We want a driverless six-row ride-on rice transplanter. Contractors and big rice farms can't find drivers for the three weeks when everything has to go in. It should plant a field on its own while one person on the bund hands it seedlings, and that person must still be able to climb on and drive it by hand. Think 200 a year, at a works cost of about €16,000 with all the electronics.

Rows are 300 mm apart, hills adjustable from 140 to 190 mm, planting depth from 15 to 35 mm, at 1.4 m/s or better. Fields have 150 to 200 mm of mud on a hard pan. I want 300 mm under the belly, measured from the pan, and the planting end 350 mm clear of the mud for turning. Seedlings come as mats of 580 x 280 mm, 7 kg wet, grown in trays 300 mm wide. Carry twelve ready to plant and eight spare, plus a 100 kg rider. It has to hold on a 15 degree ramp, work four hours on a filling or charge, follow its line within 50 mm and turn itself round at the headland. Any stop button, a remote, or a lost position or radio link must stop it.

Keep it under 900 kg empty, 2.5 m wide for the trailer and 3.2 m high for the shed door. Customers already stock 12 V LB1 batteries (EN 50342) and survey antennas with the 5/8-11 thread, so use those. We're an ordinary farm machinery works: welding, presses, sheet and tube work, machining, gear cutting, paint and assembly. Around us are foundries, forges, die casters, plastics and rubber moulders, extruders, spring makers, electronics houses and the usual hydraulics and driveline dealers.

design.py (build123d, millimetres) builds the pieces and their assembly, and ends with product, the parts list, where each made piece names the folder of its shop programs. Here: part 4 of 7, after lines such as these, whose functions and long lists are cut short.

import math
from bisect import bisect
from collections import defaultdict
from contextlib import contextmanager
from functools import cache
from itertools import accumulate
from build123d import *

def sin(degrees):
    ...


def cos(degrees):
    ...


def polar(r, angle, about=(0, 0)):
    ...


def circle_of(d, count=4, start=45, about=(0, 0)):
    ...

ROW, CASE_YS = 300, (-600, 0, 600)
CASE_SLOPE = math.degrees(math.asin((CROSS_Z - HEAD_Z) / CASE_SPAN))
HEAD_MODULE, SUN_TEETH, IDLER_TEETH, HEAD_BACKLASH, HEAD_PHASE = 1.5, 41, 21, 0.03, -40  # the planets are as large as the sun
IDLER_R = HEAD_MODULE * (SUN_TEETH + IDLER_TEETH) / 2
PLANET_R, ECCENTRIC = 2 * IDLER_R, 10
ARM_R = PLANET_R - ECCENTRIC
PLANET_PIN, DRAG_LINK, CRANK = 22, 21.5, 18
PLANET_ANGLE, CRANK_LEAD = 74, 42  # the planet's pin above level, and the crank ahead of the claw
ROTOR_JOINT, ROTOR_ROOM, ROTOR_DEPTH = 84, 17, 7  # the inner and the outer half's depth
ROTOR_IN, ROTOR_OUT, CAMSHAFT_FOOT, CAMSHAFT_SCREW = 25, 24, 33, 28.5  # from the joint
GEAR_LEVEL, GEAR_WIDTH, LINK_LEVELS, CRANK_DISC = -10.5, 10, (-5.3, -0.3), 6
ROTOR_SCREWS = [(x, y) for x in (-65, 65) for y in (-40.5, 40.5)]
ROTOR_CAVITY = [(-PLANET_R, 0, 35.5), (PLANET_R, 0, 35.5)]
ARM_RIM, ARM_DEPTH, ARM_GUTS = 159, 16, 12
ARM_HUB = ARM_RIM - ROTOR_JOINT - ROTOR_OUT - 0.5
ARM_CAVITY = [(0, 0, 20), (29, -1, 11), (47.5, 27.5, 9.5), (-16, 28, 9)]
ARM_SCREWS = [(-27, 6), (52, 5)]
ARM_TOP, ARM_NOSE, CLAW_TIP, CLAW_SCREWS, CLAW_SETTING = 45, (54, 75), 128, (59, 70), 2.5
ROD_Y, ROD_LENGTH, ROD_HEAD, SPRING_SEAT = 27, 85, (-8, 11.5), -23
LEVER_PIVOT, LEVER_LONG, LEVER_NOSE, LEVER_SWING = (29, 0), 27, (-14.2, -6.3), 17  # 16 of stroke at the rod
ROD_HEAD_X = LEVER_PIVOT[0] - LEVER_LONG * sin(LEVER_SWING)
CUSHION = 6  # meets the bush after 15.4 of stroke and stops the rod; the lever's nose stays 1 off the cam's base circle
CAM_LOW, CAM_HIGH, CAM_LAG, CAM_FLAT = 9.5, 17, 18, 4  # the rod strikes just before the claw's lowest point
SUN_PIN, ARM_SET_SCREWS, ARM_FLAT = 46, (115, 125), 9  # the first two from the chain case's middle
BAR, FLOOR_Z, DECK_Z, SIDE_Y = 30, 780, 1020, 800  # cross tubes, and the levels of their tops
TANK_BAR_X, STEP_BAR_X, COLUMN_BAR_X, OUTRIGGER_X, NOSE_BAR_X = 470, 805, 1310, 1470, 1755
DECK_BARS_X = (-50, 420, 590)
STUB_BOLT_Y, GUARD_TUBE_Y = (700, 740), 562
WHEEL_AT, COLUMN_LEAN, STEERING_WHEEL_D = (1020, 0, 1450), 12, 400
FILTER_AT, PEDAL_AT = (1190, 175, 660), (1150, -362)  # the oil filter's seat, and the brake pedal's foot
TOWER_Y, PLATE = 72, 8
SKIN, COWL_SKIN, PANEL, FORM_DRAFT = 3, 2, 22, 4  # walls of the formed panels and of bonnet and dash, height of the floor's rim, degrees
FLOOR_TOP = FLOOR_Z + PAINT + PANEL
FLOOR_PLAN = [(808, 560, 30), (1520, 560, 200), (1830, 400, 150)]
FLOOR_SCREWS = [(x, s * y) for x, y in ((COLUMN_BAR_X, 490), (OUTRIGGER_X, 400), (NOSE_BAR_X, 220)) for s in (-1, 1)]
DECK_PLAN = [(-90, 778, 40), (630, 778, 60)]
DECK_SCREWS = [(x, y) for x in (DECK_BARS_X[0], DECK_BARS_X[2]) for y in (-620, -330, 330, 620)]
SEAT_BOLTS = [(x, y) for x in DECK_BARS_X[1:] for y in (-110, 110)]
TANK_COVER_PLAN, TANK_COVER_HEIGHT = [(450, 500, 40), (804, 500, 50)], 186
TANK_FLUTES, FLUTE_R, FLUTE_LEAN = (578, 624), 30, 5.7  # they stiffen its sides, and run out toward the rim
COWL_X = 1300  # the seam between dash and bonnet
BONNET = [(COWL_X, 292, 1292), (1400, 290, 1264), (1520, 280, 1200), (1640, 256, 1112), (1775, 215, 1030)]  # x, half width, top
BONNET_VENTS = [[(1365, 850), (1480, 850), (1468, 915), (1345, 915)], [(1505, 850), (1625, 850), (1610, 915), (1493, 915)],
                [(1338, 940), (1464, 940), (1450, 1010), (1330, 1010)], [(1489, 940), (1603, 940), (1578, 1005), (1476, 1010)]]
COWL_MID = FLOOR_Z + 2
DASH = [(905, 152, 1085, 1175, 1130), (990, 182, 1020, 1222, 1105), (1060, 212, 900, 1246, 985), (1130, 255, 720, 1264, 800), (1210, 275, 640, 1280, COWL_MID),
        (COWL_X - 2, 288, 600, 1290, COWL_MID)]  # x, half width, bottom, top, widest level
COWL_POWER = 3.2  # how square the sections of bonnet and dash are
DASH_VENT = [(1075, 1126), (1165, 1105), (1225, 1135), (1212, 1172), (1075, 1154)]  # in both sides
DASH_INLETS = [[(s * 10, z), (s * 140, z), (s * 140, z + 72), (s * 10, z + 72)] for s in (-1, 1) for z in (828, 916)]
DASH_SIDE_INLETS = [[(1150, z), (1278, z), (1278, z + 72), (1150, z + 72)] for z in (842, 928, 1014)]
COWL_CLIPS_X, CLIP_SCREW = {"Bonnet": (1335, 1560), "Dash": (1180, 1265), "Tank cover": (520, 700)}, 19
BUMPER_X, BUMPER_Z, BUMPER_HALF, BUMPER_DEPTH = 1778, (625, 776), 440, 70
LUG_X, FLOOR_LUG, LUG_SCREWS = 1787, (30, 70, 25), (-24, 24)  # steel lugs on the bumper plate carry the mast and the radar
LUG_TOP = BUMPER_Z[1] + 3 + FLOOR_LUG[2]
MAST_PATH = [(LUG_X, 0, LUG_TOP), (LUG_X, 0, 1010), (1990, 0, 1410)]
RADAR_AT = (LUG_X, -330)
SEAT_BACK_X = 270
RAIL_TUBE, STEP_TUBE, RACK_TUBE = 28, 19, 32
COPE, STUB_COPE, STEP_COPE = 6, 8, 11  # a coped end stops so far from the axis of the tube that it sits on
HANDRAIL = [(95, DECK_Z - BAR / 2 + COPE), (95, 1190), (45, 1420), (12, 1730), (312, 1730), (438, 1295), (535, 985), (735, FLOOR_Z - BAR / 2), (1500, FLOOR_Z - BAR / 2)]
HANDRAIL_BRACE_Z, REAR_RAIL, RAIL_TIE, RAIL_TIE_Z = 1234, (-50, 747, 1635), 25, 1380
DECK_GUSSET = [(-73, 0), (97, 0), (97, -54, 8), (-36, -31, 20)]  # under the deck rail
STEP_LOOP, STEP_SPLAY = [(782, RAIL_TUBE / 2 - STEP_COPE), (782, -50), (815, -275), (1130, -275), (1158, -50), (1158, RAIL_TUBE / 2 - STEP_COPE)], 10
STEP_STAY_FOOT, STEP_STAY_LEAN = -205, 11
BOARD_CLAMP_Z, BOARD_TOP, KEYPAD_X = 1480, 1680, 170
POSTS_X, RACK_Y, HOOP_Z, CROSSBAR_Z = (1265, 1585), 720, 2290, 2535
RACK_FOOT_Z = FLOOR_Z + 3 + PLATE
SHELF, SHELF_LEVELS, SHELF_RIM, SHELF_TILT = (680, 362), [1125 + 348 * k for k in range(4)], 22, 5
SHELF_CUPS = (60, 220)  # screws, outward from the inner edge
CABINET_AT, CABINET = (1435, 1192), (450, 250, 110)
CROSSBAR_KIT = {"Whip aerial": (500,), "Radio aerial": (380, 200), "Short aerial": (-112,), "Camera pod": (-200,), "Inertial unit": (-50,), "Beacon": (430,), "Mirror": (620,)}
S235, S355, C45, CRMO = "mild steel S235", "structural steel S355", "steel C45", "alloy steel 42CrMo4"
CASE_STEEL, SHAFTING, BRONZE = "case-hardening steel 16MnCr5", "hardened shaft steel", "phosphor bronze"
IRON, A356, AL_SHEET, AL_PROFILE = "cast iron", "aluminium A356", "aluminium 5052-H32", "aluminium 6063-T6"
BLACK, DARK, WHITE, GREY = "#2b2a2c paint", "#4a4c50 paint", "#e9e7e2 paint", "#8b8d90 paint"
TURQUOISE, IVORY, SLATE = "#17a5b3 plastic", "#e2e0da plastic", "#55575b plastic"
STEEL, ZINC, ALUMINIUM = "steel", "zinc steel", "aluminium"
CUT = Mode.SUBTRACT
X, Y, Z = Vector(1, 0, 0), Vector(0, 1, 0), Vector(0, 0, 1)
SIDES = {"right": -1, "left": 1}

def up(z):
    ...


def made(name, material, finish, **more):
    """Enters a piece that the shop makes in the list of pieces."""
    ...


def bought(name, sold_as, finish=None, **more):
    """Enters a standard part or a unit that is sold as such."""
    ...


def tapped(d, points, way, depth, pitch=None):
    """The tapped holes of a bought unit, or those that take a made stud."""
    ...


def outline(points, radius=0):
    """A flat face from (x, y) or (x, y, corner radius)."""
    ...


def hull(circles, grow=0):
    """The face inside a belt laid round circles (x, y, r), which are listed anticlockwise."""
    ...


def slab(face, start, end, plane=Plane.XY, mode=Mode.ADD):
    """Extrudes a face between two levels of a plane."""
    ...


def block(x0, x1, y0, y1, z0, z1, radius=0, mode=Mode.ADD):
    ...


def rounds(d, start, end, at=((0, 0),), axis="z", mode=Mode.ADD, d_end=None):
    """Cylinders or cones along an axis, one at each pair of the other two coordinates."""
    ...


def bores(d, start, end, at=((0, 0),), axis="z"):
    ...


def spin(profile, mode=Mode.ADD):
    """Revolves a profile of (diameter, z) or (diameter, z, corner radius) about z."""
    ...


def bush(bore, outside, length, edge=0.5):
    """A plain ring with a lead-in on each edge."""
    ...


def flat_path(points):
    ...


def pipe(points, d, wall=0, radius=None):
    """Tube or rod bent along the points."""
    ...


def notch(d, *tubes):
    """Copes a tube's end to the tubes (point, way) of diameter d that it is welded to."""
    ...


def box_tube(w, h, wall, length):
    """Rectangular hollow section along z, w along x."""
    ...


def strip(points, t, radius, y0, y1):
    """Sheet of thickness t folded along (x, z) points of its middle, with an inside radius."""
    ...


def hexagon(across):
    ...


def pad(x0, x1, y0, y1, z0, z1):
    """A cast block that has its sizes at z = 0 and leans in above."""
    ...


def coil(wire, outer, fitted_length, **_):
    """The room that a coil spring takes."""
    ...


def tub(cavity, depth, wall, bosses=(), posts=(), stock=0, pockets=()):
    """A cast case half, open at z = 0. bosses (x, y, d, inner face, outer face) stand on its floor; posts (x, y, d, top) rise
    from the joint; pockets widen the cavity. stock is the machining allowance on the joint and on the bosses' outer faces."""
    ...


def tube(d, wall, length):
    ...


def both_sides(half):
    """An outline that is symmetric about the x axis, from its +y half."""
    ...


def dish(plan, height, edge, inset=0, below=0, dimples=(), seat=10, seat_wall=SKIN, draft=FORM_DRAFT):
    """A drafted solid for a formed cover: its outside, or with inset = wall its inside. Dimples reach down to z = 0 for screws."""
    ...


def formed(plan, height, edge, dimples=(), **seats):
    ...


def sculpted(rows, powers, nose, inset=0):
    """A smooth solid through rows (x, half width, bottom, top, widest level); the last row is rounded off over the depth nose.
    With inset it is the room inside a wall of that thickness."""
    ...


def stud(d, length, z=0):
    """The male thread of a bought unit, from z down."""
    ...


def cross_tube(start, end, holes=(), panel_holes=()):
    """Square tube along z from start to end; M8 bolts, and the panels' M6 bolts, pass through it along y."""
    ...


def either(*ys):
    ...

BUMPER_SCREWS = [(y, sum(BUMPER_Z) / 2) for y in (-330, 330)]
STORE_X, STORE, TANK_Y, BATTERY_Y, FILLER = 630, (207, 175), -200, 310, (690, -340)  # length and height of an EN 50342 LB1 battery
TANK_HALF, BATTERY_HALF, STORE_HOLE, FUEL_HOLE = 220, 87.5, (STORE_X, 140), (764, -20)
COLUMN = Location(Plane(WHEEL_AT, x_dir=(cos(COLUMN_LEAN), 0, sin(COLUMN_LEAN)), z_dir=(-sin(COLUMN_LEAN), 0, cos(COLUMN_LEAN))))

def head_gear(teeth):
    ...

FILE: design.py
@made("Sun gear", CASE_STEEL, STEEL)
def make_sun_gear():
    """z = 0 in the middle of the teeth. The sleeve is pressed into the chain case and pinned; one hole serves left heads and one right."""
    half, level = GEAR_WIDTH / 2, ROTOR_JOINT + GEAR_LEVEL
    with BuildPart() as part:
        head_gear(SUN_TEETH)
        spin([(0, 36 - level), (27, 36 - level), (28.04, 37 - level), (28.04, -half), (0, -half)])
        Hole(9)
        for side in SIDES.values():
            way = polar(1, 180 + side * (CASE_SLOPE - PLANET_ANGLE))
            add(Solid.make_cylinder(2.55, 15, Plane((0, 0, SUN_PIN - level), z_dir=(*way, 0))), mode=CUT)
    return part.part


@made("Idler gear", CASE_STEEL, STEEL)
def make_idler_gear():
    with BuildPart() as part:
        head_gear(IDLER_TEETH)
        rounds(18, 0.2 - ROTOR_ROOM - GEAR_LEVEL, ROTOR_DEPTH - 0.2 - GEAR_LEVEL)
        Hole(10.05 / 2)
    return part.part


@made("Planet gear", CASE_STEEL, STEEL)
def make_planet_gear():
    """Runs on the eccentric; its pin pulls the drag link."""
    with BuildPart() as part:
        head_gear(SUN_TEETH)
        Hole(16)
        bores(5.98, -GEAR_WIDTH, GEAR_WIDTH, [(PLANET_PIN, 0)])
    return part.part


@made("Eccentric", BRONZE, "bronze")
def make_eccentric():
    """Pressed into the rotary case; the camshaft passes through it and keeps it from turning."""
    foot, shoulder, top = -ROTOR_ROOM - 2.5, GEAR_LEVEL - GEAR_WIDTH / 2 - 0.1, GEAR_LEVEL + GEAR_WIDTH / 2
    with BuildPart() as part:
        spin([(0, foot), (39, foot), (40.04, foot + 0.5), (40.04, shoulder), (31.95, shoulder), (31.95, top - 0.3), (31.35, top), (0, top)])
        bores(10, foot, top, [(-ECCENTRIC, 0)])
    return part.part


@made("Drag link", CRMO, STEEL)
def make_drag_link():
    """Waisted, to pass the camshaft."""
    eyes = [(0, 0), (DRAG_LINK, 0)]
    with BuildPart() as part:
        block(0, DRAG_LINK, -4, 4, *LINK_LEVELS)
        rounds(12, *LINK_LEVELS, eyes)
        fillet(part.edges().filter_by(Axis.Z).filter_by(lambda edge: abs(abs(edge.center().Y) - 4) < 0.01), 4)
        bores(6.03, *LINK_LEVELS, eyes)
    return part.part


@made("Arm shaft", CRMO, STEEL)
def make_arm_shaft():
    """A hollow crank that turns round the camshaft. One pin hole serves left heads and one right; the arm's set screws bear on the flat."""
    top = ARM_RIM - ARM_DEPTH - 12 - ROTOR_JOINT
    with BuildPart() as part:
        spin([(0, 0), (48, 0), (48, CRANK_DISC), (23, CRANK_DISC), (23, 9), (20, 9), (20, top - 1), (19, top), (0, top)])
        Hole(10.05 / 2)
        bores(5.98, 0, CRANK_DISC, [polar(CRANK, side * CRANK_LEAD) for side in SIDES.values()])
        block(-11, -ARM_FLAT, -10, 10, ROTOR_OUT + 2, top, mode=CUT)
    return part.part


CAMSHAFT_FLATS = [(-CAMSHAFT_FOOT, 4 - CAMSHAFT_SCREW), (ARM_RIM - ARM_DEPTH + 0.5 - ROTOR_JOINT, (ROW + ARM_GUTS) / 2 - ROTOR_JOINT)]


@made("Camshaft", SHAFTING, STEEL)
def make_camshaft():
    """Stands fast in the rotary case. One flat takes the set screw and the other the cam, which is timed by them."""
    with BuildPart() as part:
        rounds(10, -CAMSHAFT_FOOT, CAMSHAFT_FLATS[1][1])
        for start, end in CAMSHAFT_FLATS:
            block(CAM_FLAT, 6, -5, 5, start, end, mode=CUT)
    return part.part


def both_ends(r):
    return [(s * r, 0) for s in (1, -1)]


def rotor_casting(outer, stock=0):
    depth = ROTOR_DEPTH if outer else ROTOR_ROOM
    bosses = ([(0, 34, ROTOR_OUT), (ARM_R, 42, ROTOR_OUT), (IDLER_R, 20, 18)] if outer else
              [(0, 48, ROTOR_IN), (PLANET_R, 48, 24 - stock), (ARM_R, 24, CAMSHAFT_FOOT), (IDLER_R, 20, 30 - stock)])
    tub(ROTOR_CAVITY, depth, 4, [(x, 0, d, depth, face) for r, d, face in bosses for x in sorted({-r, r})],
        [(x, y, 11, depth + 5) for x, y in ROTOR_SCREWS], stock)


@made("Rotary case inner half", A356, ALUMINIUM)
def make_rotary_case_inner_half():
    with BuildPart() as part:
        rotor_casting(False)
        bores(40, 0, ROTOR_IN)  # seal on the sun's sleeve
        bores(40, 0, ROTOR_ROOM + 2.5, both_ends(PLANET_R))
        bores(10, 0, 26, both_ends(IDLER_R))
        bores(10, 0, CAMSHAFT_FOOT, both_ends(ARM_R))
        bores(5, 0, ROTOR_ROOM + 5, ROTOR_SCREWS)
        for x, _ in both_ends(1):
            bores(6, x * ARM_R, x * (ARM_R + 13), [(0, CAMSHAFT_SCREW)], "x")
    return part.part


@made("Rotary case outer half", A356, ALUMINIUM)
def make_rotary_case_outer_half():
    with BuildPart() as part:
        rotor_casting(True)
        arms = both_ends(ARM_R)
        bores(17, 0, ROTOR_OUT)
        bores(32, 0, 16, arms)  # 6804
        bores(28, 16, ROTOR_OUT, arms)  # seal on the arm's shaft
        bores(10.05, 0, 15, both_ends(IDLER_R))  # slip over the idlers' pins, which are fast in the inner half
        bores(5.5, 0, ROTOR_DEPTH + 5, ROTOR_SCREWS)
        bores(6, -20, 20, [(0, ROTOR_OUT - 7)], "y")  # drive pin
    return part.part


def arm_casting(hand, stock=0):
    """hand 1 is the left arm; -1 mirrors it in y."""
    cavity = [(x, hand * y, r) for x, y, r in ARM_CAVITY][::hand]
    tub(cavity, ARM_DEPTH, 4, [(0, 0, 36, ARM_DEPTH, ARM_HUB), (LEVER_PIVOT[0], hand * LEVER_PIVOT[1], 14, ARM_DEPTH, 30)],
        [(x, hand * y, 11, 16) for x, y in ARM_SCREWS], stock)
    for x0, x1, y0, y1 in ((*ARM_NOSE, ROD_Y - 10, ARM_TOP + 2.3), (SPRING_SEAT - 7, SPRING_SEAT, ROD_Y - 7, ROD_Y + 7)):
        pad(x0, x1, *sorted((hand * y0, hand * y1)), -stock, ARM_DEPTH + 2)


def arm_housing(hand):
    plane = ARM_RIM - ROW / 2
    with BuildPart() as part:
        arm_casting(hand)
        block(ARM_NOSE[0] - 2, ARM_NOSE[1] + 2, hand * ARM_TOP, hand * (ARM_TOP + 3), -1, 20, mode=CUT)  # the claw's seat
        bores(12, ARM_DEPTH, ARM_HUB)
        bores(20.02, ARM_DEPTH + 12, ARM_HUB)
        bores(6, 0, 25, [(LEVER_PIVOT[0], hand * LEVER_PIVOT[1])])
        bores(5, 0, 16, [(x, hand * y) for x, y in ARM_SCREWS])
        bores(6, -19, 0, [(0, ARM_RIM - y) for y in ARM_SET_SCREWS], "x")
        bores(12, ARM_NOSE[0] - 1, ARM_NOSE[1] + 1, [(hand * ROD_Y, plane)], "x")  # the rod's bush and seal
        bores(5.98, SPRING_SEAT - 8, SPRING_SEAT + 1, [(hand * ROD_Y, plane)], "x")  # the spring's guide pin
        bores(6, hand * ARM_TOP, hand * ROD_Y, [(x, plane) for x in CLAW_SCREWS], "y")
    return part.part


@made("Arm housing left", A356, ALUMINIUM)
def make_arm_housing_left():
    return arm_housing(1)


@made("Arm housing right", A356, ALUMINIUM)
def make_arm_housing_right():
    return arm_housing(-1)


@made("Arm cover", AL_SHEET, ALUMINIUM)
def make_arm_cover():
    with BuildPart() as part:
        slab(hull(ARM_CAVITY, 4), 0, 2)
        rounds(14, 0, 2, ARM_SCREWS)
        bores(5.5, 0, 2, ARM_SCREWS)
    return part.part


def cam_lift(angle):
    """Radius of the push rod's cam, so many degrees after the rod has struck."""
    rise = min(max((angle - 20) / 95, 0), 1)
    return CAM_LOW + (CAM_HIGH - CAM_LOW) * (1 - cos(180 * rise)) / 2


CAM_BORE = (Circle(5.02) & Pos(CAM_FLAT + 0.02 - 10, 0) * Rectangle(20, 20)).face()


@made("Cam", CASE_STEEL, STEEL)
def make_cam():
    with BuildPart() as part:
        with BuildSketch():
            with BuildLine():
                ThreePointArc(*(polar(CAM_LOW, a) for a in (0, 10, 20)))
                for start in (20, 44, 68, 92):
                    ThreePointArc(*(polar(cam_lift(a), a) for a in (start, start + 12, start + 24)))
                ThreePointArc(*(polar(CAM_HIGH, a) for a in (116, 230, 340)))
                Line(polar(CAM_HIGH, 340), polar(CAM_LOW, 0))
            make_face()
        extrude(amount=ARM_GUTS / 2, both=True)
        slab(Rot(0, 0, CAM_LAG) * CAM_BORE, -ARM_GUTS, ARM_GUTS, mode=CUT)
    return part.part


@made("Push lever", C45, STEEL)
def make_push_lever():
    half = ARM_DEPTH / 2 - 1
    with BuildPart() as part:
        slab(hull([(0, 0, 6), (*LEVER_NOSE, 3)]), -half, half)
        slab(hull([(0, 0, 5.5), (0, LEVER_LONG, 1.8)]), -half, half)
        rounds(7, -half, half, [(0, LEVER_LONG)])
        Hole(6.05 / 2)
    return part.part


@made("Push rod", SHAFTING, "chrome")
def make_push_rod():
    with BuildPart() as part:
        rounds(8, 0, ROD_LENGTH)
    return part.part


@made("Rod head", C45, STEEL)
def make_rod_head():
    """Pressed on the push rod's tail; the lever's ball works in its slot, and the spring bears on its back."""
    with BuildPart() as part:
        slot = [(-5, -6), (-3.55, -3), (-3.55, 4.5, 3.2), (3.55, 4.5, 3.2), (3.55, -3), (5, -6)]
        back, front = ROD_HEAD
        slab(outline([(back, -6), *slot, (front, -6), (front, 7.5), (back, 7.5)]), -6, 6)
        bores(7.96, 1.5, front, [(0, 0)], "x")
    return part.part


@made("Push fork", "stainless steel 304", STEEL)
def make_push_fork():
    """Silver-brazed on the rod; it strips the plug off the claw, and keeps the rod from turning."""
    top = ARM_TOP - ROD_Y - 0.3
    with BuildPart() as part:
        slab(outline([(-8, -8, 5), (8, -8, 5), (8, top, 1), (3, top, 1), (3, top - 6, 2), (-3, top - 6, 2), (-3, top, 1), (-8, top, 1)]), 0, 6)
        Hole(8.1 / 2)
    return part.part


@made("Claw", "stainless steel 420", STEEL)
def make_claw():
    """Two prongs, ground to an edge. The slot sets its reach, to even the rows and to take up wear."""
    with BuildPart() as part:
        half = [(ARM_NOSE[0] - 6, 7.5, 2), (CLAW_TIP, 7.5), (CLAW_TIP, 3.5), (CLAW_TIP - 36, 3.5, 3)]
        slab(outline(both_sides(half)), 0, 2)
        slab(outline([(CLAW_TIP, 0), (CLAW_TIP, 2), (CLAW_TIP - 2 / math.tan(math.radians(20)), 2)]), -8, 8, Plane.XZ, CUT)
        slab(hull([(CLAW_SCREWS[0] - CLAW_SETTING, 0, 3.1), (CLAW_SCREWS[1] + CLAW_SETTING, 0, 3.1)]), 0, 2, mode=CUT)
    return part.part


@bought("Rod bush", "sintered bronze bush 8 x 12 x 16", "bronze", material="sintered bronze")
def make_rod_bush():
    with BuildPart() as part:
        bush(8.04, 12.04, 16, 0.3)
    return part.part


@bought("Rod seal", "wiper seal 8 x 12 x 3, NBR", "black rubber", material="rubber NBR")
def make_rod_seal():
    """Drawn as fitted."""
    with BuildPart() as part:
        spin([(9, 0), (12, 0), (12, 3), (8.05, 3), (8.05, 2)])
    return part.part


@bought("Rod cushion", "rubber buffer 8.2 x 13 x 6, NBR 90 Shore A", "black rubber", material="rubber NBR")
def make_rod_cushion():
    with BuildPart() as part:
        bush(8.2, 13, CUSHION, 0.3)
    return part.part


ROD_SPRING = dict(wire=1.4, outer=11, active_coils=18, free_length=62, fitted_length=round(ROD_HEAD_X + ROD_HEAD[0] - SPRING_SEAT, 1))


@made("Rod spring", "spring steel", STEEL)
def make_rod_spring():
    with BuildPart() as part:
        coil(**ROD_SPRING)
    return part.part


# ================================================================ bodywork
FLOOR_FORM = dict(plan=both_sides(FLOOR_PLAN), height=PANEL, edge=10, dimples=FLOOR_SCREWS)
DECK_FORM = dict(plan=both_sides(DECK_PLAN), height=PANEL, edge=10, dimples=DECK_SCREWS + SEAT_BOLTS)
BUMPER_FORM = dict(plan=[(s * BUMPER_HALF, z, 60) for s, z in zip((-1, 1, 1, -1), (*BUMPER_Z[:1] * 2, *BUMPER_Z[1:] * 2))], height=BUMPER_DEPTH, edge=20, dimples=BUMPER_SCREWS, seat=16, seat_wall=3.2)
TANK_COVER_FORM = dict(plan=both_sides([(300, *TANK_COVER_PLAN[0][1:]), TANK_COVER_PLAN[1]]), height=TANK_COVER_HEIGHT, edge=22)
ENGINE_WINDOW = both_sides([(1286, 232, 10), (1630, 232, 40), (1722, 165, 20)])


@cache
def bonnet_body(inset=0):
    rows = [(x, half, COWL_MID - 60, top, COWL_MID) for x, half, top in BONNET]
    return sculpted([(COWL_X - 40, *rows[0][1:])] + rows, (COWL_POWER, COWL_POWER), 80, inset)


@cache
def dash_body(inset=0):
    rows = DASH[::-1]
    powers = (COWL_POWER + 0.002 * inset, COWL_POWER - 0.03 * inset)  # keeps the wall even round the corners
    return sculpted([(COWL_X + 40, rows[0][1] + 4, rows[0][2] - 4, rows[0][3] + 4, COWL_MID)] + rows, powers, 45, inset)


@cache
def cowl_clips(cover):
    """Where the clips stand on the floor, with x pointing away from the cover's side."""
    places = []
    for x in COWL_CLIPS_X[cover]:
        solid = bonnet_body() if cover == "Bonnet" else dash_body()
        near, far = (max(p.Y for p, _ in solid.find_intersection_points(Axis((x + dx, 0, FLOOR_TOP + 14), Y))) for dx in (-10, 10))
        y, turn = (near + far) / 2 + 14 * math.tan(math.radians(FORM_DRAFT)) + 0.15, math.degrees(math.atan2(far - near, 20))
        places += [Pos(x, s * y, FLOOR_TOP) * Rot(0, 0, s * (90 + turn)) for s in (-1, 1)]
    return places


@made("Floor", "ASA", "#c9c8c4 plastic")
def make_floor():
    with BuildPart() as part:
        formed(**FLOOR_FORM)
        slab(outline(ENGINE_WINDOW), 10, PANEL, mode=CUT)
        bores(3.8, 10, PANEL, clip_screws())
        for window in LUG_WINDOWS:
            slab(outline(window), 10, PANEL, mode=CUT)
        bores(44, 10, PANEL, [FLOOR_HOLE])
        bores(52, 10, PANEL, [COLUMN_HOLE])
        bores(9, 10, PANEL, [FAN_HOLE])
    return part.part


FLOOR_HOLE, FAN_HOLE, BOARD = (1400, -500), (1245, -190), 18
COLUMN_HOLE = (round(WHEEL_AT[0] + (WHEEL_AT[2] - FLOOR_Z - PANEL / 2) * math.tan(math.radians(COLUMN_LEAN))), 0)
LUG_WINDOWS = [[(LUG_X + a * (FLOOR_LUG[0] / 2 + 2), y + b * (FLOOR_LUG[1] / 2 + 2), 5) for a, b in ((-1, -1), (1, -1), (1, 1), (-1, 1))] for y in (0, RADAR_AT[1])]
PEDAL_SCREWS = [(x, y) for x in (-45, 45) for y in (-46, 46)]


def clip_screws():
    clips = [tuple((at * Pos(CLIP_SCREW, 0)).position)[:2] for cover in ("Bonnet", "Dash") for at in cowl_clips(cover)]
    return clips + [(PEDAL_AT[0] + x, PEDAL_AT[1] + y) for x, y in PEDAL_SCREWS]


@made("Floor board", "plywood", "plywood")
def make_floor_board():
    """Marine plywood under the formed floor, which could not carry a person alone"""
    with BuildPart() as part:
        slab(Face(outline(FLOOR_FORM["plan"]).outer_wire().offset_2d(-9)), 0, BOARD)
        block(0, NOSE_BAR_X + 10, -SIDE_Y, SIDE_Y, 0, BOARD, mode=Mode.INTERSECT)
        slab(outline(ENGINE_WINDOW), 0, BOARD, mode=CUT)
        bores(50, 0, BOARD, FLOOR_SCREWS + [FLOOR_HOLE, FAN_HOLE])
        bores(52, 0, BOARD, [COLUMN_HOLE])
        bores(3.5, 5, BOARD, clip_screws())
    return part.part


@made("Deck board", "plywood", "plywood")
def make_deck_board():
    """Marine plywood under the formed deck"""
    half = STUB_BOLT_Y[0] - 20
    with BuildPart() as part:
        block(DECK_BARS_X[0] - BAR / 2, DECK_BARS_X[2] + BAR / 2, -half, half, 0, BOARD, 10)
        bores(50, 0, BOARD, DECK_SCREWS + SEAT_BOLTS)
    return part.part


@made("Deck", "ASA", IVORY)
def make_deck():
    with BuildPart() as part:
        formed(**DECK_FORM)
        bores(9, -1, SKIN + 1, SEAT_BOLTS)
        bores(30, 10, PANEL, [(REAR_RAIL[0], y) for y in either(REAR_RAIL[1])])
    return part.part


@made("Bumper", "ASA", SLATE)
def make_bumper():
    with BuildPart() as part:
        formed(**BUMPER_FORM)
    return part.part


def tank_cover_body(inset=0, below=0):
    foot = TANK_COVER_PLAN[0][1] + FLUTE_R + 1
    flutes = [Solid.make_cylinder(FLUTE_R + inset, TANK_COVER_HEIGHT + 20, Plane((x, side * foot, 0), x_dir=X, z_dir=(0, -side * sin(FLUTE_LEAN), cos(FLUTE_LEAN))))
              for x in TANK_FLUTES for side in SIDES.values()]
    return dish(**TANK_COVER_FORM, inset=inset, below=below) - flutes


@made("Tank cover", "ASA", SLATE)
def make_tank_cover():
    with BuildPart() as part:
        add(tank_cover_body())
        add(tank_cover_body(SKIN, 2), mode=CUT)
        split(bisect_by=Plane.YZ.offset(TANK_COVER_PLAN[0][0]))
        bores(50, STORE[1], TANK_COVER_HEIGHT, [FILLER])
    return part.part


@made("Bonnet", "ASA", TURQUOISE)
def make_bonnet():
    with BuildPart() as part:
        add(bonnet_body())
        add(bonnet_body(COWL_SKIN), mode=CUT)
        block(COWL_X, 2000, -400, 400, FLOOR_TOP, 1400, mode=Mode.INTERSECT)
        for vent in BONNET_VENTS:
            slab(outline(vent, 9), -400, 400, Plane.XZ, CUT)
    return part.part


@made("Dash", "ASA", "#9a9b9c plastic")
def make_dash():
    with BuildPart() as part:
        add(dash_body())
        add(dash_body(COWL_SKIN), mode=CUT)
        block(800, COWL_X - 2, -400, 400, FLOOR_TOP, 1400, mode=Mode.INTERSECT)
        add(COLUMN * Solid.make_cylinder(25, 200, Plane((0, 0, -300))), mode=CUT)
        add([Solid.extrude(Plane.YZ.offset(DASH[0][0]) * outline(inlet, 12), X * 240) for inlet in DASH_INLETS]
            + [Solid.extrude(Plane.XZ * outline(inlet, 12), Y * 400) for inlet in DASH_SIDE_INLETS], mode=CUT)
        slab(outline(DASH_VENT, 12), -400, 400, Plane.XZ, CUT)
    return part.part


CLIP = [(28, 1), (1 - 1 * sin(FORM_DRAFT), 1), (1 - 28 * math.tan(math.radians(FORM_DRAFT)), 28)]


@made("Cowl clip", "stainless steel 304", STEEL)
def make_cowl_clip():
    """Bonded to a cover, and screwed to the floor."""
    with BuildPart() as part:
        strip(CLIP, 2, 2, -12, 12)
        bores(5.2, 0, 2, [(CLIP_SCREW, 0)])
    return part.part


FILLER_ON_TANK, FILLER_THREAD = (FILLER[0] - STORE_X, FILLER[1] - TANK_Y), dict(d=42, pitch=2)


@bought("Fuel tank", "diesel tank 14 L with gauge sender", "#2b2a2c plastic", material="HDPE", grams=1700,
        threads=tapped(points=[(*FILLER_ON_TANK, STORE[1])], way=-Z, depth=16, **FILLER_THREAD))
def make_fuel_tank():
    with BuildPart() as part:
        block(-STORE[0] / 2, STORE[0] / 2, -TANK_HALF, TANK_HALF, 0, STORE[1], 20)
        fillet(part.edges().group_by(Axis.Z)[-1], 8)
        bores(FILLER_THREAD["d"], STORE[1] - 16, STORE[1], [FILLER_ON_TANK])
    return part.part


@bought("Filler neck", "screw-in filler neck M42 x 2 with spill skirt and vented cap", "#2b2a2c plastic", material="HDPE", grams=110,
        threads=[{"male": True, "from": [0, 0, 0], "to": [0, 0, -14], **FILLER_THREAD}])
def make_filler_neck():
    """Stands through the cover, so that the cap can be gripped and spilt fuel runs off outside."""
    skirt = TANK_COVER_HEIGHT - STORE[1] + 0.3
    with BuildPart() as part:
        spin([(0, -14), (42, -14), (42, 0), (48, 0), (48, skirt), (76, skirt), (76, skirt + 2), (48, skirt + 5), (48, skirt + 12), (64, skirt + 12), (62, skirt + 36, 4), (0, skirt + 36)])
        bores(10, skirt + 12, skirt + 36, circle_of(68, 10))
    return part.part


@bought("Battery", "starter battery 12 V 44 Ah, EN 50342 LB1, with a terminal clamp that holds the cabinet's 100 A fuse", "#2b2a2c plastic", material="PP", grams=11500)
def make_battery():
    with BuildPart() as part:
        block(-STORE[0] / 2, STORE[0] / 2, -BATTERY_HALF, BATTERY_HALF, 0, STORE[1], 6)
        fillet(part.edges().group_by(Axis.Z)[-1], 4)
        for side in SIDES.values():  # the poles stand in recesses
            block(side * 40, side * STORE[0], -2 * BATTERY_HALF, -35, STORE[1] - 24, STORE[1] + 1, 6, CUT)
        rounds(17, STORE[1] - 24, STORE[1] - 4, [(x, -62) for x in (-70, 70)])
    return part.part


STRAP = [(s * x, z) for s in (-1, 1) for x, z in [(132, 1), (STORE[0] / 2 + 1.5, 1), (STORE[0] / 2 + 1.5, STORE[1] + 1)][::-s]]


@made("Strap", S235, ZINC)
def make_strap():
    with BuildPart() as part:
        strip(STRAP, 2, 3, -15, 15)
        bores(6.6, 0, 2, [(x, 0) for x in (-120, 120)])
    return part.part


SEAT_FEET = [(x, y, DECK_Z + SKIN) for x, y in SEAT_BOLTS]


@bought("Seat", "vinyl pan seat, M8 studs", "#6b6a6c plastic", material="PVC", grams=7500,
        threads=[{"male": True, "d": 8, "pitch": 1.25, "from": [x, y, z], "to": [x, y, z - 43]} for x, y, z in SEAT_FEET])
def make_seat():
    x, z = SEAT_BACK_X, DECK_Z + 55
    with BuildPart() as part:
        slab(outline([(x + 10, z, 50), (x + 450, z, 24), (x + 450, z + 62, 30), (x + 250, z + 85, 200), (x + 135, z + 150, 120), (x + 75, z + 375, 30), (x, z + 365, 30)]),
             -215, 215, Plane.XZ)
        fillet([e for face in part.faces().filter_by(Axis.Y) for e in face.edges()], 20)
        seam = [(x + 42, z + 345), (x + 112, z + 135), (x + 235, z + 55), (x + 425, z + 30)]
        for side in SIDES.values():
            pipe([(px, side * 214, pz) for px, pz in seam], 7, radius=120)  # the piping between pan and cushion
            slab(hull([(x + 82, z + 36, 14), (x + 42, z + 265, 8)]), side * 210, side * 220, Plane.XZ)  # the backrest's iron, and its bolt
            slab(Pos(x + 82, z + 36) * hexagon(13), side * 220, side * 225, Plane.XZ)
        block(SEAT_BOLTS[0][0] - 25, SEAT_BOLTS[-1][0] + 25, -135, 135, DECK_Z + PANEL + 8, z + 1, 10)
        rounds(18, DECK_Z + SKIN, z - 20, SEAT_BOLTS)
        rounds(8, DECK_Z + SKIN - 43, DECK_Z + SKIN, SEAT_BOLTS)
    return part.part


MAST_BEND = dict(points=[(LUG_X, 0, LUG_TOP - 20), *MAST_PATH[1:]], d=8, radius=40)


@made("Centre mast", "stainless spring steel 301", STEEL,
      threads=[{"male": True, "d": 8, "pitch": 1.25, "from": [LUG_X, 0, LUG_TOP - 20], "to": [LUG_X, 0, LUG_TOP + 10]}])
def make_centre_mast():
    """Threaded M8 at its foot; it whips aside when it is knocked."""
    with BuildPart() as part:
        pipe(**MAST_BEND)
    return part.part


@bought("Mast tip", "sighting tip for 8 mm rod", "#d8402c plastic", material="PVC", grams=25)
def make_mast_tip():
    with BuildPart() as part:
        spin([(8, -25), (16, -25), (26, 30, 40), (10, 105, 3), (0, 105), (0, 0), (8, 0)])
    return part.part


# ================================================================ handrails and steps
def leg_at(first, z):
    """The point at height z on the handrail's straight that starts at that corner, and the straight's way."""
    (x0, z0), (x1, z1) = HANDRAIL[first:first + 2]
    return Vector(x0 + (x1 - x0) * (z - z0) / (z1 - z0), 0, z), Vector(x1 - x0, 0, z1 - z0).normalized()


KEYPAD_SCREWS, RAIL_TIE_BOLT = (-45, 45), (leg_at(1, RAIL_TIE_Z)[0].X, RAIL_TIE_Z)
HANDRAIL_BEND = dict(points=flat_path(HANDRAIL), d=RAIL_TUBE, wall=2, radius=70)
STEP_BEND = dict(points=flat_path(STEP_LOOP), d=STEP_TUBE, wall=2, radius=38)
REAR_RAIL_BEND = dict(points=[(0, s * REAR_RAIL[1], z) for s in (-1, 1) for z in (REAR_RAIL[2], DECK_Z + 3)[::s]], d=RAIL_TUBE, wall=2, radius=70)
# The tubes (point, way) to which each piece is coped
COPES = {"Handrail": [((HANDRAIL[0][0], 0, DECK_Z - BAR / 2), X)], "Handrail brace": [leg_at(k, HANDRAIL_BRACE_Z) for k in (1, 5)],
         "Deck rail": [leg_at(5, DECK_Z - BAR / 2)], "Rail stub": [((0, 0, SIDE_Y - STUB_BOLT_Y[0] + 20), X)],
         "Step loop": [((STEP_LOOP[k][0], 0, RAIL_TUBE / 2), X) for k in (0, -1)], "Rack hoop": [((POSTS_X[0], 0, HOOP_Z), Z)]}


@made("Handrail", S355, WHITE)
def make_handrail():
    with BuildPart() as part:
        pipe(**HANDRAIL_BEND)
        notch(RAIL_TUBE, *COPES["Handrail"])
        bores(6.6, -20, 20, [(KEYPAD_X + x, HANDRAIL[3][1]) for x in KEYPAD_SCREWS] + [RAIL_TIE_BOLT], "y")
    return part.part


@made("Handrail brace", S235, WHITE)
def make_handrail_brace():
    (rear, _), (front, _) = COPES["Handrail brace"]
    with BuildPart() as part:
        pipe([rear + X * STUB_COPE, front - X * STUB_COPE], 22, 2)
        notch(RAIL_TUBE, *COPES["Handrail brace"])
    return part.part


@made("Deck rail", S235, WHITE)
def make_deck_rail():
    (front, _), = COPES["Deck rail"]
    with BuildPart() as part:
        pipe([(DECK_PLAN[0][0], 0, front.Z), front - X * COPE], RAIL_TUBE, 2)
        notch(RAIL_TUBE, *COPES["Deck rail"])
    return part.part


@bought("Tube plug", "ribbed end plug for tube 28 x 2", "#e9e7e2 plastic", material="LDPE")
def make_tube_plug():
    with BuildPart() as part:
        spin([(0, 4), (27.6, 4, 2.5), (27.6, 0), (24.08, 0), (24.08, -11), (22, -13), (19, -13), (19, 0), (0, 0)])
    return part.part


@made("Rail stub", S235, WHITE)
def make_rail_stub():
    """Slides into a cross tube."""
    ((_, _, reach), _), = COPES["Rail stub"]
    with BuildPart() as part:
        box_tube(25, 25, 2, reach - STUB_COPE)
        notch(RAIL_TUBE, *COPES["Rail stub"])
        bores(9, -13, 13, [(0, y - STUB_BOLT_Y[0] + 20) for y in STUB_BOLT_Y], "y")
    return part.part


@made("Step loop", S235, WHITE)
def make_step_loop():
    with BuildPart() as part:
        pipe(**STEP_BEND)
        notch(RAIL_TUBE, *COPES["Step loop"])
    return part.part


@made("Step stay", S235, WHITE)
def make_step_stay():
    """Its top is mitred to the handrail."""
    length = round(-STEP_STAY_FOOT / cos(STEP_STAY_LEAN), 1)
    with BuildPart() as part:
        rounds(14, 0, length + 5)
        split(bisect_by=Plane((7, 0, length), z_dir=(-sin(STEP_STAY_LEAN), 0, -cos(STEP_STAY_LEAN))))
    return part.part


@made("Deck gusset", S235, WHITE)
def make_deck_gusset():
    with BuildPart() as part:
        slab(outline(DECK_GUSSET), -1.5, 1.5)
    return part.part


@made("Rail tie", S235, WHITE)
def make_rail_tie():
    """Ties the rear rail to the handrail, whose frame takes a push from the deck."""
    with BuildPart() as part:
        box_tube(RAIL_TIE, RAIL_TIE, 2, round(RAIL_TIE_BOLT[0]) - REAR_RAIL[0] + 40)
        bores(6.6, -RAIL_TIE, RAIL_TIE, [(0, 20)], "x")
    return part.part


@made("Step tread", S235, WHITE)
def make_step_tread():
    with BuildPart() as part:
        block(-115, 115, -30, 30, 0, 3, 8)
        bores(14, 0, 3, [(x, y) for x in range(-90, 91, 30) for y in (-17, 17)])
    return part.part


@made("Marker rod", S235, WHITE)
def make_marker_rod():
    with BuildPart() as part:
        rounds(14, 0, 240)
    return part.part

@made("Platform", S235, "#c9c8c4 paint")
def make_platform():
    inner = FLOOR_PLAN[0][1] + 4
    with BuildPart() as part:
        block(STEP_BAR_X - BAR / 2, OUTRIGGER_X + 30, inner, SIDE_Y, 0, 3, 20)
        for x in range(850, 1200, 40):
            for y in (inner + 22, inner + 128):
                slab(hull([(x, y + 10, 10), (x, y + 76, 10)]), 0, 3, mode=CUT)
        bores(9, 0, 3, [(STEP_BAR_X, STUB_BOLT_Y[0]), *RACK_BOLTS])
    return part.part


RACK_BOLTS = [(x, y) for x in (COLUMN_BAR_X, OUTRIGGER_X) for y in STUB_BOLT_Y]
SPIGOT_BOLT_Z = DECK_Z + 60


@made("Rail spigot", S235, BLACK)
def make_rail_spigot():
    with BuildPart() as part:
        tube(23, 3, 110)
        bores(6.6, -15, 15, [(0, SPIGOT_BOLT_Z - DECK_Z)], "x")
    return part.part


@made("Rear rail", S355, WHITE)
def make_rear_rail():
    with BuildPart() as part:
        pipe(**REAR_RAIL_BEND)
        bores(6.6, -20, 20, [(y, SPIGOT_BOLT_Z) for y in either(REAR_RAIL[1])], "x")
    return part.part


BOARD_CLAMPS = [leg_at(k, BOARD_CLAMP_Z) for k in (2, 4)]
CLAMP_BOLTS, REMOTE_SCREWS = (-30, 30), [(115, 1600), (225, 1600)]
CLAMP_SECTION = [(s * x, z) for s in (-1, 1) for x, z in [(40, 1.5), (RAIL_TUBE / 2 + 1.5, 1.5), (RAIL_TUBE / 2 + 1.5, RAIL_TUBE + 1.5)][::-s]]


@made("Rail board", AL_SHEET, "#c8b4a2 paint")
def make_rail_board():
    (rear, _), (front, _) = BOARD_CLAMPS
    z = BOARD_CLAMP_Z
    with BuildPart() as part:
        slab(outline([(rear.X - 44, z - 42), (rear.X + 50, z - 34), (rear.X + 50, z), (front.X - 52, z), (front.X - 36, z - 46), (front.X + 52, z - 22), (front.X + 36, z + 44),
                      (front.X - 14, z + 36), (leg_at(4, BOARD_TOP)[0].X - 6, BOARD_TOP), (leg_at(2, BOARD_TOP)[0].X + 6, BOARD_TOP), (rear.X - 4, z + 38),
                      (rear.X - 50, z + 32)], 6), 0, 3)
        bores(6.6, 0, 3, [((p := point + way.cross(Y) * d).X, p.Z) for point, way in BOARD_CLAMPS for d in CLAMP_BOLTS] + REMOTE_SCREWS)
    return part.part


@made("Board clamp", S235, WHITE)
def make_board_clamp():
    with BuildPart() as part:
        strip(CLAMP_SECTION, 3, 3, -32, 32)
        bores(6.6, 0, 3, [(x, 0) for x in CLAMP_BOLTS])
    return part.part


# ================================================================ racks
SHELF_IN = 14  # from the posts to the shelves' inner edge
CABINET_BOLTS_Z = (CABINET_AT[1] + 25, CABINET_AT[1] + 85)


@made("Rack foot", S235, DARK)
def make_rack_foot():
    with BuildPart() as part:
        block(POSTS_X[0] - 35, OUTRIGGER_X + 25, -38, 38, 0, PLATE, 12)
        bores(9, 0, PLATE, [(x, y - RACK_Y) for x, y in RACK_BOLTS])
    return part.part


@made("Rack post", S235, DARK)
def make_rack_post():
    with BuildPart() as part:
        tube(RACK_TUBE, 2, CROSSBAR_Z - 4 - RACK_FOOT_Z)
        bores(6.6, -20, 20, [(0, z - RACK_FOOT_Z) for z in CABINET_BOLTS_Z], "y")
    return part.part


@made("Post cap", S235, DARK)
def make_post_cap():
    with BuildPart() as part:
        spin([(8, -22), (26.5, -22), (27.8, -21), (27.8, -4), (RACK_TUBE, -4), (RACK_TUBE, 0), (8, 0)])
    return part.part


HOOP_BEND = dict(points=flat_path([(POSTS_X[0] + COPE, HOOP_Z), (POSTS_X[1], HOOP_Z), (POSTS_X[1], 975), (1400, 885), (1400, RACK_FOOT_Z)]), d=RACK_TUBE, wall=2, radius=64)


@made("Rack hoop", S235, DARK)
def make_rack_hoop():
    with BuildPart() as part:
        pipe(**HOOP_BEND)
        notch(RACK_TUBE, *COPES["Rack hoop"])
        bores(6.6, -20, 20, [(POSTS_X[1], z) for z in CABINET_BOLTS_Z], "y")
    return part.part


BRACKET_SECTION, BRACKET_REACH, BRACKET_SCREW = [(0, -85), (0, -1.5), (32, -1.5)], 260, 18


def shelf_bracket(side):
    """A gusset with a flange on top, along y from its post; it rises outward, so that the mats stay on."""
    heel = [(side * z * math.tan(math.radians(SHELF_TILT)), z) for z in (-9, BRACKET_SECTION[0][1])]
    with BuildPart() as part:
        strip(BRACKET_SECTION, 3, 3, *sorted((side * -10, side * BRACKET_REACH)))
        slab(outline([(0, 1), (0, -7), *heel, (side * 34, heel[1][1]), (side * BRACKET_REACH, -20), (side * BRACKET_REACH, 1)]), -3, 40, Plane.YZ, Mode.INTERSECT)
        bores(6.6, -3, 0, [(BRACKET_SCREW, side * (SHELF_IN + y)) for y in SHELF_CUPS])
    return part.part


@made("Shelf bracket right", S235, DARK)
def make_shelf_bracket_right():
    return shelf_bracket(-1)


@made("Shelf bracket left", S235, DARK)
def make_shelf_bracket_left():
    return shelf_bracket(1)


SHELF_SCREWS = [(s * (POSTS_X[1] - POSTS_X[0]) / 2, y) for s in (-1, 1) for y in SHELF_CUPS]
SHELF_PLAN = [(s * x, y, r) for s in (1, -1) for x, y, r in [(SHELF[0] / 2, 0, 22), (SHELF[0] / 2, 85, 22), (SHELF[0] / 2 - 75, 120, 30), (SHELF[0] / 2 - 75, SHELF[1] - 120, 30),
                                                             (SHELF[0] / 2, SHELF[1] - 85, 22), (SHELF[0] / 2, SHELF[1], 22)][::s]]
SHELF_LIPS = [(-85, 85, SHELF[1] - 30, SHELF[1] - 10), *((s * 250 - 65, s * 250 + 65, y, y + 20) for s in (-1, 1) for y in (10, SHELF[1] - 30)), (-120, 120, 10, 30)]


def shelf_body(inset=0, below=0):
    """The shelf's outside, or with inset = SKIN the room under it. Hollow lips, 302 apart, keep a 300 nursery tray or a mat on."""
    solid = dish(SHELF_PLAN, SHELF_RIM, 6, inset, below, SHELF_SCREWS)
    for x0, x1, y0, y1 in SHELF_LIPS:
        solid += up(SHELF_RIM - 6) * dish([(x0, y0, 9), (x1, y0, 9), (x1, y1, 9), (x0, y1, 9)], 24, 5, inset)
    return solid


def shelf_lattice():
    return [Pos(x, y, SHELF_RIM - 4) * Solid.extrude(outline([(-10, -11), (10, -11), (10, 11), (-10, 11)], 2), Z * 5) for x in range(-117, 118, 26) for y in range(83, 281, 28)]


@made("Shelf", "PP", TURQUOISE)
def make_shelf():
    with BuildPart() as part:
        add(shelf_body())
        add(shelf_body(SKIN, 2), mode=CUT)
        add(shelf_lattice(), mode=CUT)
        bores(6.6, -1, SKIN + 1, SHELF_SCREWS)
    return part.part


@made("Crossbar", S235, DARK)
def make_crossbar():
    return cross_tube(-RACK_Y - 22, RACK_Y + 22, [y for ys in CROSSBAR_KIT.values() for y in ys] + either(RACK_Y))


# ================================================================ guidance kit
@bought("Antenna adapter", "antenna adapter, M8 to 5/8-11 UNC, 50 high", "#2b2a2c paint", material="stainless steel 304",
        threads=stud(8, 48) + [{"male": True, "d": 15.88, "pitch": 2.31, "from": [0, 0, 50], "to": [0, 0, 64]}])
def make_antenna_adapter():
    with BuildPart() as part:
        rounds(8, -48, 0)
        slab(hexagon(22), 0, 50)
        rounds(15.88, 50, 64)
    return part.part


@bought("Satellite antenna", "RTK GNSS survey antenna, 150 across, 5/8-11 UNC, TNC socket", "#ecebe8 plastic", material="ASA", grams=420,
        threads=tapped(15.88, [(0, 0, 0)], Z, 18, 2.31))
def make_satellite_antenna():
    with BuildPart() as part:
        spin([(0, 0), (44, 0), (70, 12, 20), (150, 28, 4), (150, 38, 5), (90, 58, 90), (0, 62)])
        rounds(13, -6, 22, [(-42, 0)])
        bores(15.88, 0, 18)
    return part.part


def on_stud():
    rounds(8, -BAR - 10, 0)


def bar_unit(name, sold_as, finish, grams):
    return bought(name, sold_as, finish, material="ASA", grams=grams, threads=stud(8, BAR + 10))


@bar_unit("Whip aerial", "4G aerial 210 long on a stud base", "black plastic", 90)
def make_whip_aerial():
    with BuildPart() as part:
        on_stud()
        rounds(28, 0, 25)
        pipe([(0, 0, 20), (0, 0, 45), (-42, 0, 210)], 13, radius=30)
    return part.part


@bar_unit("Radio aerial", "UHF whip aerial 320 long on a stud base", "#b9babd plastic", 80)
def make_radio_aerial():
    with BuildPart() as part:
        on_stud()
        spin([(0, 0), (28, 0), (26, 22), (10, 34), (9, 110), (5, 120), (5, 270), (8, 275), (8, 320), (0, 320)])
    return part.part


@bar_unit("Short aerial", "2.4 GHz aerial 170 long on a stud base", "#b9babd plastic", 60)
def make_short_aerial():
    with BuildPart() as part:
        on_stud()
        spin([(0, 0), (28, 0), (26, 18), (8, 28), (5, 140), (7, 145), (7, 170), (0, 170)])
    return part.part


@bar_unit("Camera pod", "forward camera in a weatherproof housing, 12 V 5 W", "#ecebe8 plastic", 450)
def make_camera_pod():
    with BuildPart() as part:
        on_stud()
        block(-35, 45, -70, 70, 0, 58, 22)
        fillet(part.edges().group_by(Axis.Z)[-1], 16)
        rounds(30, 40, 52, [(0, 28)], "x")
    return part.part


@bar_unit("Inertial unit", "six-axis inertial unit with CAN, 12 V 2 W", "#b9babd plastic", 300)
def make_inertial_unit():
    with BuildPart() as part:
        on_stud()
        block(-40, 45, -45, 45, 0, 55, 18)
        fillet(part.edges().group_by(Axis.Z)[-1], 14)
    return part.part


@bar_unit("Beacon", "warning lamp and buzzer 12 V 3 W", "#55575b plastic", 160)
def make_beacon():
    with BuildPart() as part:
        on_stud()
        rounds(20, 0, 50)
        add(Solid.make_cylinder(23, 90, Plane((5, 0, 35), z_dir=(0.6, 0, 0.8))))
    return part.part


@bar_unit("Mirror", "round mirror 150 on a 280 stalk", "#b9babd plastic", 420)
def make_mirror():
    with BuildPart() as part:
        on_stud()
        rounds(20, 0, 290)
        with Locations(Pos(35, 0, 345) * Rot(90, 0, 0)):
            Cylinder(75, 26)
        fillet(part.edges().filter_by(GeomType.CIRCLE).filter_by(lambda e: e.radius > 70), 10)
    return part.part


def sealed_unit(length, width, height, holes, d=6):
    """An electronic unit with tapped holes in its back."""
    block(-length / 2, length / 2, -width / 2, width / 2, 0, height, 8)
    bores(d, 0, 14, holes)


def unit(name, sold_as, finish, grams, holes, depth=14):
    return bought(name, sold_as, finish, material="PC-ABS", grams=grams, threads=tapped(6, [(x, y, 0) for x, y in holes], Z, depth))


def pair(span):
    return [(-span / 2, 0), (span / 2, 0)]


@unit("Keypad", "sealed CAN keypad with mushroom stop button, two normally closed contacts", "#d9d8d4 plastic", 650, [(x, 0) for x in KEYPAD_SCREWS], 20)
def make_keypad():
    with BuildPart() as part:
        block(-76, 76, -82, 42, 0, 42, 8)
        block(-35, 68, -74, -18, 42, 44, 4)
        rounds(16, 44, 48, [(x, y) for x in (-20, 4, 28, 52) for y in (-60, -32)])
        rounds(30, 42, 62, [(-56, -46)])
        bores(6, 0, 20, [(x, 0) for x in KEYPAD_SCREWS])
    return part.part


@unit("Remote receiver", "radio remote control receiver 12 V, with stop relay", "#eef0f2 plastic", 700, pair(110))
def make_remote_receiver():
    with BuildPart() as part:
        block(-85, 85, -50, 160, 0, 60, 10)
        bores(6, 0, 14, pair(110))
    return part.part


@unit("Terminal", "guidance terminal, 8 inch touch screen, 12 V 15 W", "#2b2a2c plastic", 1100, pair(75))
def make_terminal():
    with BuildPart() as part:
        sealed_unit(190, 155, 40, pair(75))
        block(-80, 80, -60, 60, 38, 40, 3, CUT)
    return part.part


@made("Terminal plate", S235, DARK)
def make_terminal_plate():
    with BuildPart() as part:
        block(-60, 130, -30, 30, 0, 4, 8)
        bores(6.6, 0, 4, pair(75))
    return part.part


@bought("Obstacle radar", "77 GHz obstacle radar with work lamp, CAN, 12 V 20 W, on its stand", "#44464a plastic", material="PC-ABS", grams=900)
def make_obstacle_radar():
    with BuildPart() as part:
        block(-22, 22, -34, 34, 0, PLATE, 8)
        block(-22, 22, -12, 12, 0, 105, 6)
        slab(outline([(-35, 100), (85, 100), (100, 225), (-35, 225)], 8), -55, 55, Plane.XZ)
        bores(9, 0, PLATE, [(0, y) for y in LUG_SCREWS])
    return part.part


@bought("Brake pedal", "sealed floor pedal with return spring, position sensor and two normally closed contacts", "#2b2a2c paint", material="PA6-GF30", grams=700)
def make_brake_pedal():
    """It first brings the hydrostatic unit to neutral; at the end of its stroke its contacts cut the brake's coil. Drawn at rest"""
    with BuildPart() as part:
        block(-55, 55, -55, 55, 0, 2, 8)
        block(-50, 50, -36, 36, 0, 34, 8)
        slab(outline([(-50, 20), (-30, 20), (75, 108, 4), (66, 118, 4), (-50, 34)]), -34, 34, Plane.XZ)
        bores(5.2, 0, 2, PEDAL_SCREWS)
    return part.part


@bought("Hand lever", "column switch unit with clamp: lift and planting lever, travel lever, throttle knob, key switch and mushroom stop button", "#4a403c plastic",
        material="PA6-GF30", grams=850)
def make_hand_lever():
    """The planting lever is on the right; the rider's other controls are on the left"""
    with BuildPart() as part:
        rounds(64, -12, 12)
        pipe([(0, -28, 0), (70, -200, 10)], 10)
        with Locations((70, -200, 10)):
            Sphere(27)
        block(-16, 16, 25, 100, -12, 12)
        block(-45, 45, 95, 205, -12, 16, 12)
        rounds(32, 16, 34, [(-20, 180)])  # stop
        rounds(20, 16, 24, [(22, 180)])  # key
        rounds(26, 16, 28, [(22, 130)])  # throttle
        rounds(8, 16, 50, [(-20, 125)])  # travel
        rounds(22, 45, 70, [(-20, 125)], d_end=26)
        Hole(21)
    return part.part


# The cabinet: z points inward from its back, x upward, y forward
CABINET_T = 1.5
CABINET_SECTION = [(s * x, z) for s in (1, -1) for x, z in [(CABINET[1] / 2 - 28, CABINET[2]), (CABINET[1] / 2, CABINET[2]), (CABINET[1] / 2, CABINET_T / 2)][::s]]
CABINET_FACE, GASKET = CABINET[2] + CABINET_T / 2, 3  # the flanges' outside, and the gasket as pressed
LID_HALF = (CABINET[1] / 2 + 5, CABINET[0] / 2 + 10)
LID_SECTION = [(s * LID_HALF[0], CABINET_FACE + GASKET + z) for s in (1, -1) for z in (-25, CABINET_T / 2)[::s]]
LID_SCREWS = [(x * (CABINET[1] / 2 - 16), y) for x in (-1, 1) for y in (-190, 190)]
CABINET_UNITS = {"Terminal rail": (-83, -35), "Fuse box": (-20, 70), "Satellite receiver": (72, -80), "Actuator driver": (72, 70)}
BOARD_AT, BOARD_SIZE, BOARD_T = (-17, -80), (130, 80), 2
BOARD_TERMINALS = {"stop rail": (-50, -34), "brake": (-28, -34), "clutch": (-7, -34), "valve": (14, -34), "fuel": (35, -34),
                   "kept rail": (-59, 14), "sensors": (8, 34), "controls": (51, 34), "CAN": (59, 12)}  # pin 1 of each
BOARD_HOLES = [(x * (BOARD_SIZE[0] / 2 - 5), y * (BOARD_SIZE[1] / 2 - 5)) for x in (-1, 1) for y in (-1, 1)]
GLAND_YS, GLAND_Z = range(-190, 126, 45), 24


@made("Cabinet", S235, "#9fb0b8 paint")
def make_cabinet():
    with BuildPart() as part:
        strip(CABINET_SECTION, CABINET_T, 2, -CABINET[0] / 2, CABINET[0] / 2)
        bores(6.6, 0, CABINET_T, [(z - CABINET_AT[1], x - CABINET_AT[0]) for x in POSTS_X for z in CABINET_BOLTS_Z])
        bores(6.6, 0, CABINET_T, [(x, y + dy) for x, y in CABINET_UNITS.values() for dy, _ in pair(70)])
        bores(3.4, 0, CABINET_T, [(BOARD_AT[0] - y, BOARD_AT[1] + x) for x, y in BOARD_HOLES])
        bores(3.8, CABINET[2] - 2, CABINET[2] + 2, LID_SCREWS)
        bores(20, -CABINET[1], -CABINET[1] / 2 + 5, [(y, GLAND_Z) for y in GLAND_YS], "x")
    return part.part


@made("Cabinet end", S235, "#9fb0b8 paint")
def make_cabinet_end():
    """Seam-welded all round, so that the box is tight."""
    half = (CABINET[1] + CABINET_T) / 2
    with BuildPart() as part:
        block(-half, half, 0, CABINET_FACE, 0, CABINET_T, 3.5)
    return part.part


@made("Cabinet lid", S235, "#9fb0b8 paint")
def make_cabinet_lid():
    """Its upper flange is a drip lip over the gasket."""
    with BuildPart() as part:
        strip(LID_SECTION, CABINET_T, 2, -LID_HALF[1], LID_HALF[1])
        bores(5.2, CABINET_FACE, CABINET_FACE + 2 * GASKET, LID_SCREWS)
    return part.part


@bought("Lid gasket", "self-adhesive closed-cell EPDM tape 30 x 5", "black rubber", material="rubber EPDM", grams=30)
def make_lid_gasket():
    """Drawn as pressed."""
    x, y = CABINET[1] / 2, LID_HALF[1] - 2
    with BuildPart() as part:
        block(-x, x, -y, y, 0, GASKET, 2)
        block(30 - x, x - 30, 30 - y, y - 30, 0, GASKET, 2, CUT)
        bores(5.2, 0, GASKET, LID_SCREWS)
    return part.part


GLAND, GLAND_THREAD = "cable gland M20 x 1.5, IP68, with multi-hole insert", dict(d=20, pitch=1.5)


@bought("Cable gland", GLAND, "black plastic", material="PA6-GF30", threads=[{"male": True, "from": [0, 0, 0], "to": [0, 0, -9], **GLAND_THREAD}])
def make_cable_gland():
    with BuildPart() as part:
        rounds(20, -9, 14)
        slab(hexagon(24), 0, 4)
        slab(hexagon(24), 7, 17)
        Hole(7.5)
    return part.part


@bought("Gland nut", "lock nut M20 x 1.5 for a cable gland", "black plastic", material="PA6-GF30", threads=tapped(points=[(0, 0, 0)], way=Z, depth=5, **GLAND_THREAD))
def make_gland_nut():
    with BuildPart() as part:
        slab(hexagon(24), 0, 5)
        Hole(10)
    return part.part


@unit("Satellite receiver", "dual-antenna RTK receiver with 4G and UHF radios, 12 V 6 W", "#2b2a2c plastic", 600, pair(70))
def make_satellite_receiver():
    with BuildPart() as part:
        sealed_unit(130, 90, 42, pair(70))
    return part.part


@unit("Actuator driver", "dual H-bridge motor driver with CAN, 12 V 2 x 10 A", "#8b8d90 plastic", 350, pair(70))
def make_actuator_driver():
    with BuildPart() as part:
        sealed_unit(100, 80, 34, pair(70))
    return part.part


@unit("Fuse box", "fuse and relay box, eight blade fuses, and 12 V main, stop, start and glow relays", "#2b2a2c plastic", 380, pair(70))
def make_fuse_box():
    with BuildPart() as part:
        sealed_unit(120, 70, 45, pair(70))
    return part.part


@unit("Terminal rail", "rail of 48 spring terminals with fuse links and coaxial couplers", "#8b8d90 plastic", 520, pair(70))
def make_terminal_rail():
    with BuildPart() as part:
        sealed_unit(340, 24, 42, pair(70))
    return part.part


@bought("Board spacer", "brass spacer M3 x 12, tapped through", "brass", material="brass C360", threads=tapped(3, [(0, 0, 0)], Z, 12))
def make_board_spacer():
    with BuildPart() as part:
        slab(hexagon(5.5), 0, 12)
        Hole(1.5)
    return part.part


@made("Controller board", "FR4", "green")
def make_controller_board():
    with BuildPart() as part:
        block(-BOARD_SIZE[0] / 2, BOARD_SIZE[0] / 2, -BOARD_SIZE[1] / 2, BOARD_SIZE[1] / 2, 0, BOARD_T)
        bores(3.2, 0, BOARD_T, BOARD_HOLES)
    return part.part


@bought("Wire basket", "wire basket for empty seedling trays", "#b5aca4 paint", material=S235, grams=1500, prop=True)
def make_wire_basket():
    with BuildPart() as part:
        block(-112, 112, -100, 100, 0, 4, 20)
        for level in range(1, 12):
            block(-112, 112, -100, 100, 21 * level - 6, 21 * level + 3, 20)
        for x in (-85, -28, 28, 85):
            block(x - 3, x + 3, -101, 101, 0, 234)
        block(-107, 107, -95, 95, 4, 240, 15, CUT)
    return part.part


@bought("Spare mat", "rice seedling mat 580 x 280", "#4f7a2a plastic", material="foam", grams=5000, prop=True)
def make_spare_mat():
    with BuildPart() as part:
        for row in range(6):
            tips = [(135 - 27 * k, 175 - 30 * ((k + row) % 2) - 9 * (k * row % 3)) for k in range(11)]
            slab(outline([(-125, 0), (125, 0), *tips]), 96 * row - 288, 96 * row - 192, Plane.XZ)
    return part.part


# ================================================================ assembly
PLACES, BODIES = defaultdict(list), defaultdict(list, chassis=[])
JOINS, JOINTS, LOOPS, COUPLES, FOLLOWERS, SPRINGS, DRIVES = [], [], [], [], [], [], []
BENCHES = [[]]  # the steps of the line, and of the groups being built beside it


def frame(origin, z=Z, x=None):
    """A place from its origin and the ways of its z and x axes."""
    z = Vector(z).normalized()
    return Location(Plane(origin, x_dir=x if x is not None else X if abs(z.X) < 1e-6 else Y.cross(z).normalized() if abs(z.X) < 0.999 else Y, z_dir=z))


def side_view(y):
    """For a plate drawn in the machine's x and z; its thickness runs to the right from y."""
    return frame((0, y, 0), -Y)


def front_view(x):
    """For a plate drawn in the machine's y and z; its thickness runs forward from x."""
    return frame((x, 0, 0), X)


def turned(at, angle):
    return at * Rot(0, 0, angle)


def spot(at, *point):
    return [round(v, 3) for v in (at * Pos(*(point or (0, 0, 0)))).position]


def aim(at, way=Z):
    return [round(v, 6) for v in ((at * Pos(Vector(way))).position - at.position).normalized()]


def copy_of(piece, at, body):
    PLACES[piece].append(at)
    BODIES[body].append(f"{piece}-{len(PLACES[piece])}")
    return BODIES[body][-1]


def join(copy, **joins):
    for kind, others in joins.items():
        JOINS.extend([copy, other, kind] for other in ([others] if isinstance(others, str) else others))


def step(copies, way, travel, **more):
    BENCHES[-1].append({"put": copies, "from": list(way), "travel": travel, **more} if BENCHES[-1] else {"put": copies})


def bring(copies, *moves, **more):
    """A way in of several straight moves, listed from the place outward."""
    BENCHES[-1].append({"put": copies, "path": [spot(Pos(move)) for move in moves], **more})


def fit(piece, at, body, way=Z, travel=60, **joins):
    """Puts one copy in its place; it comes from way, in its own axes."""
    copy = copy_of(piece, at, body)
    step([copy], aim(at, way), travel)
    join(copy, **joins)
    return copy
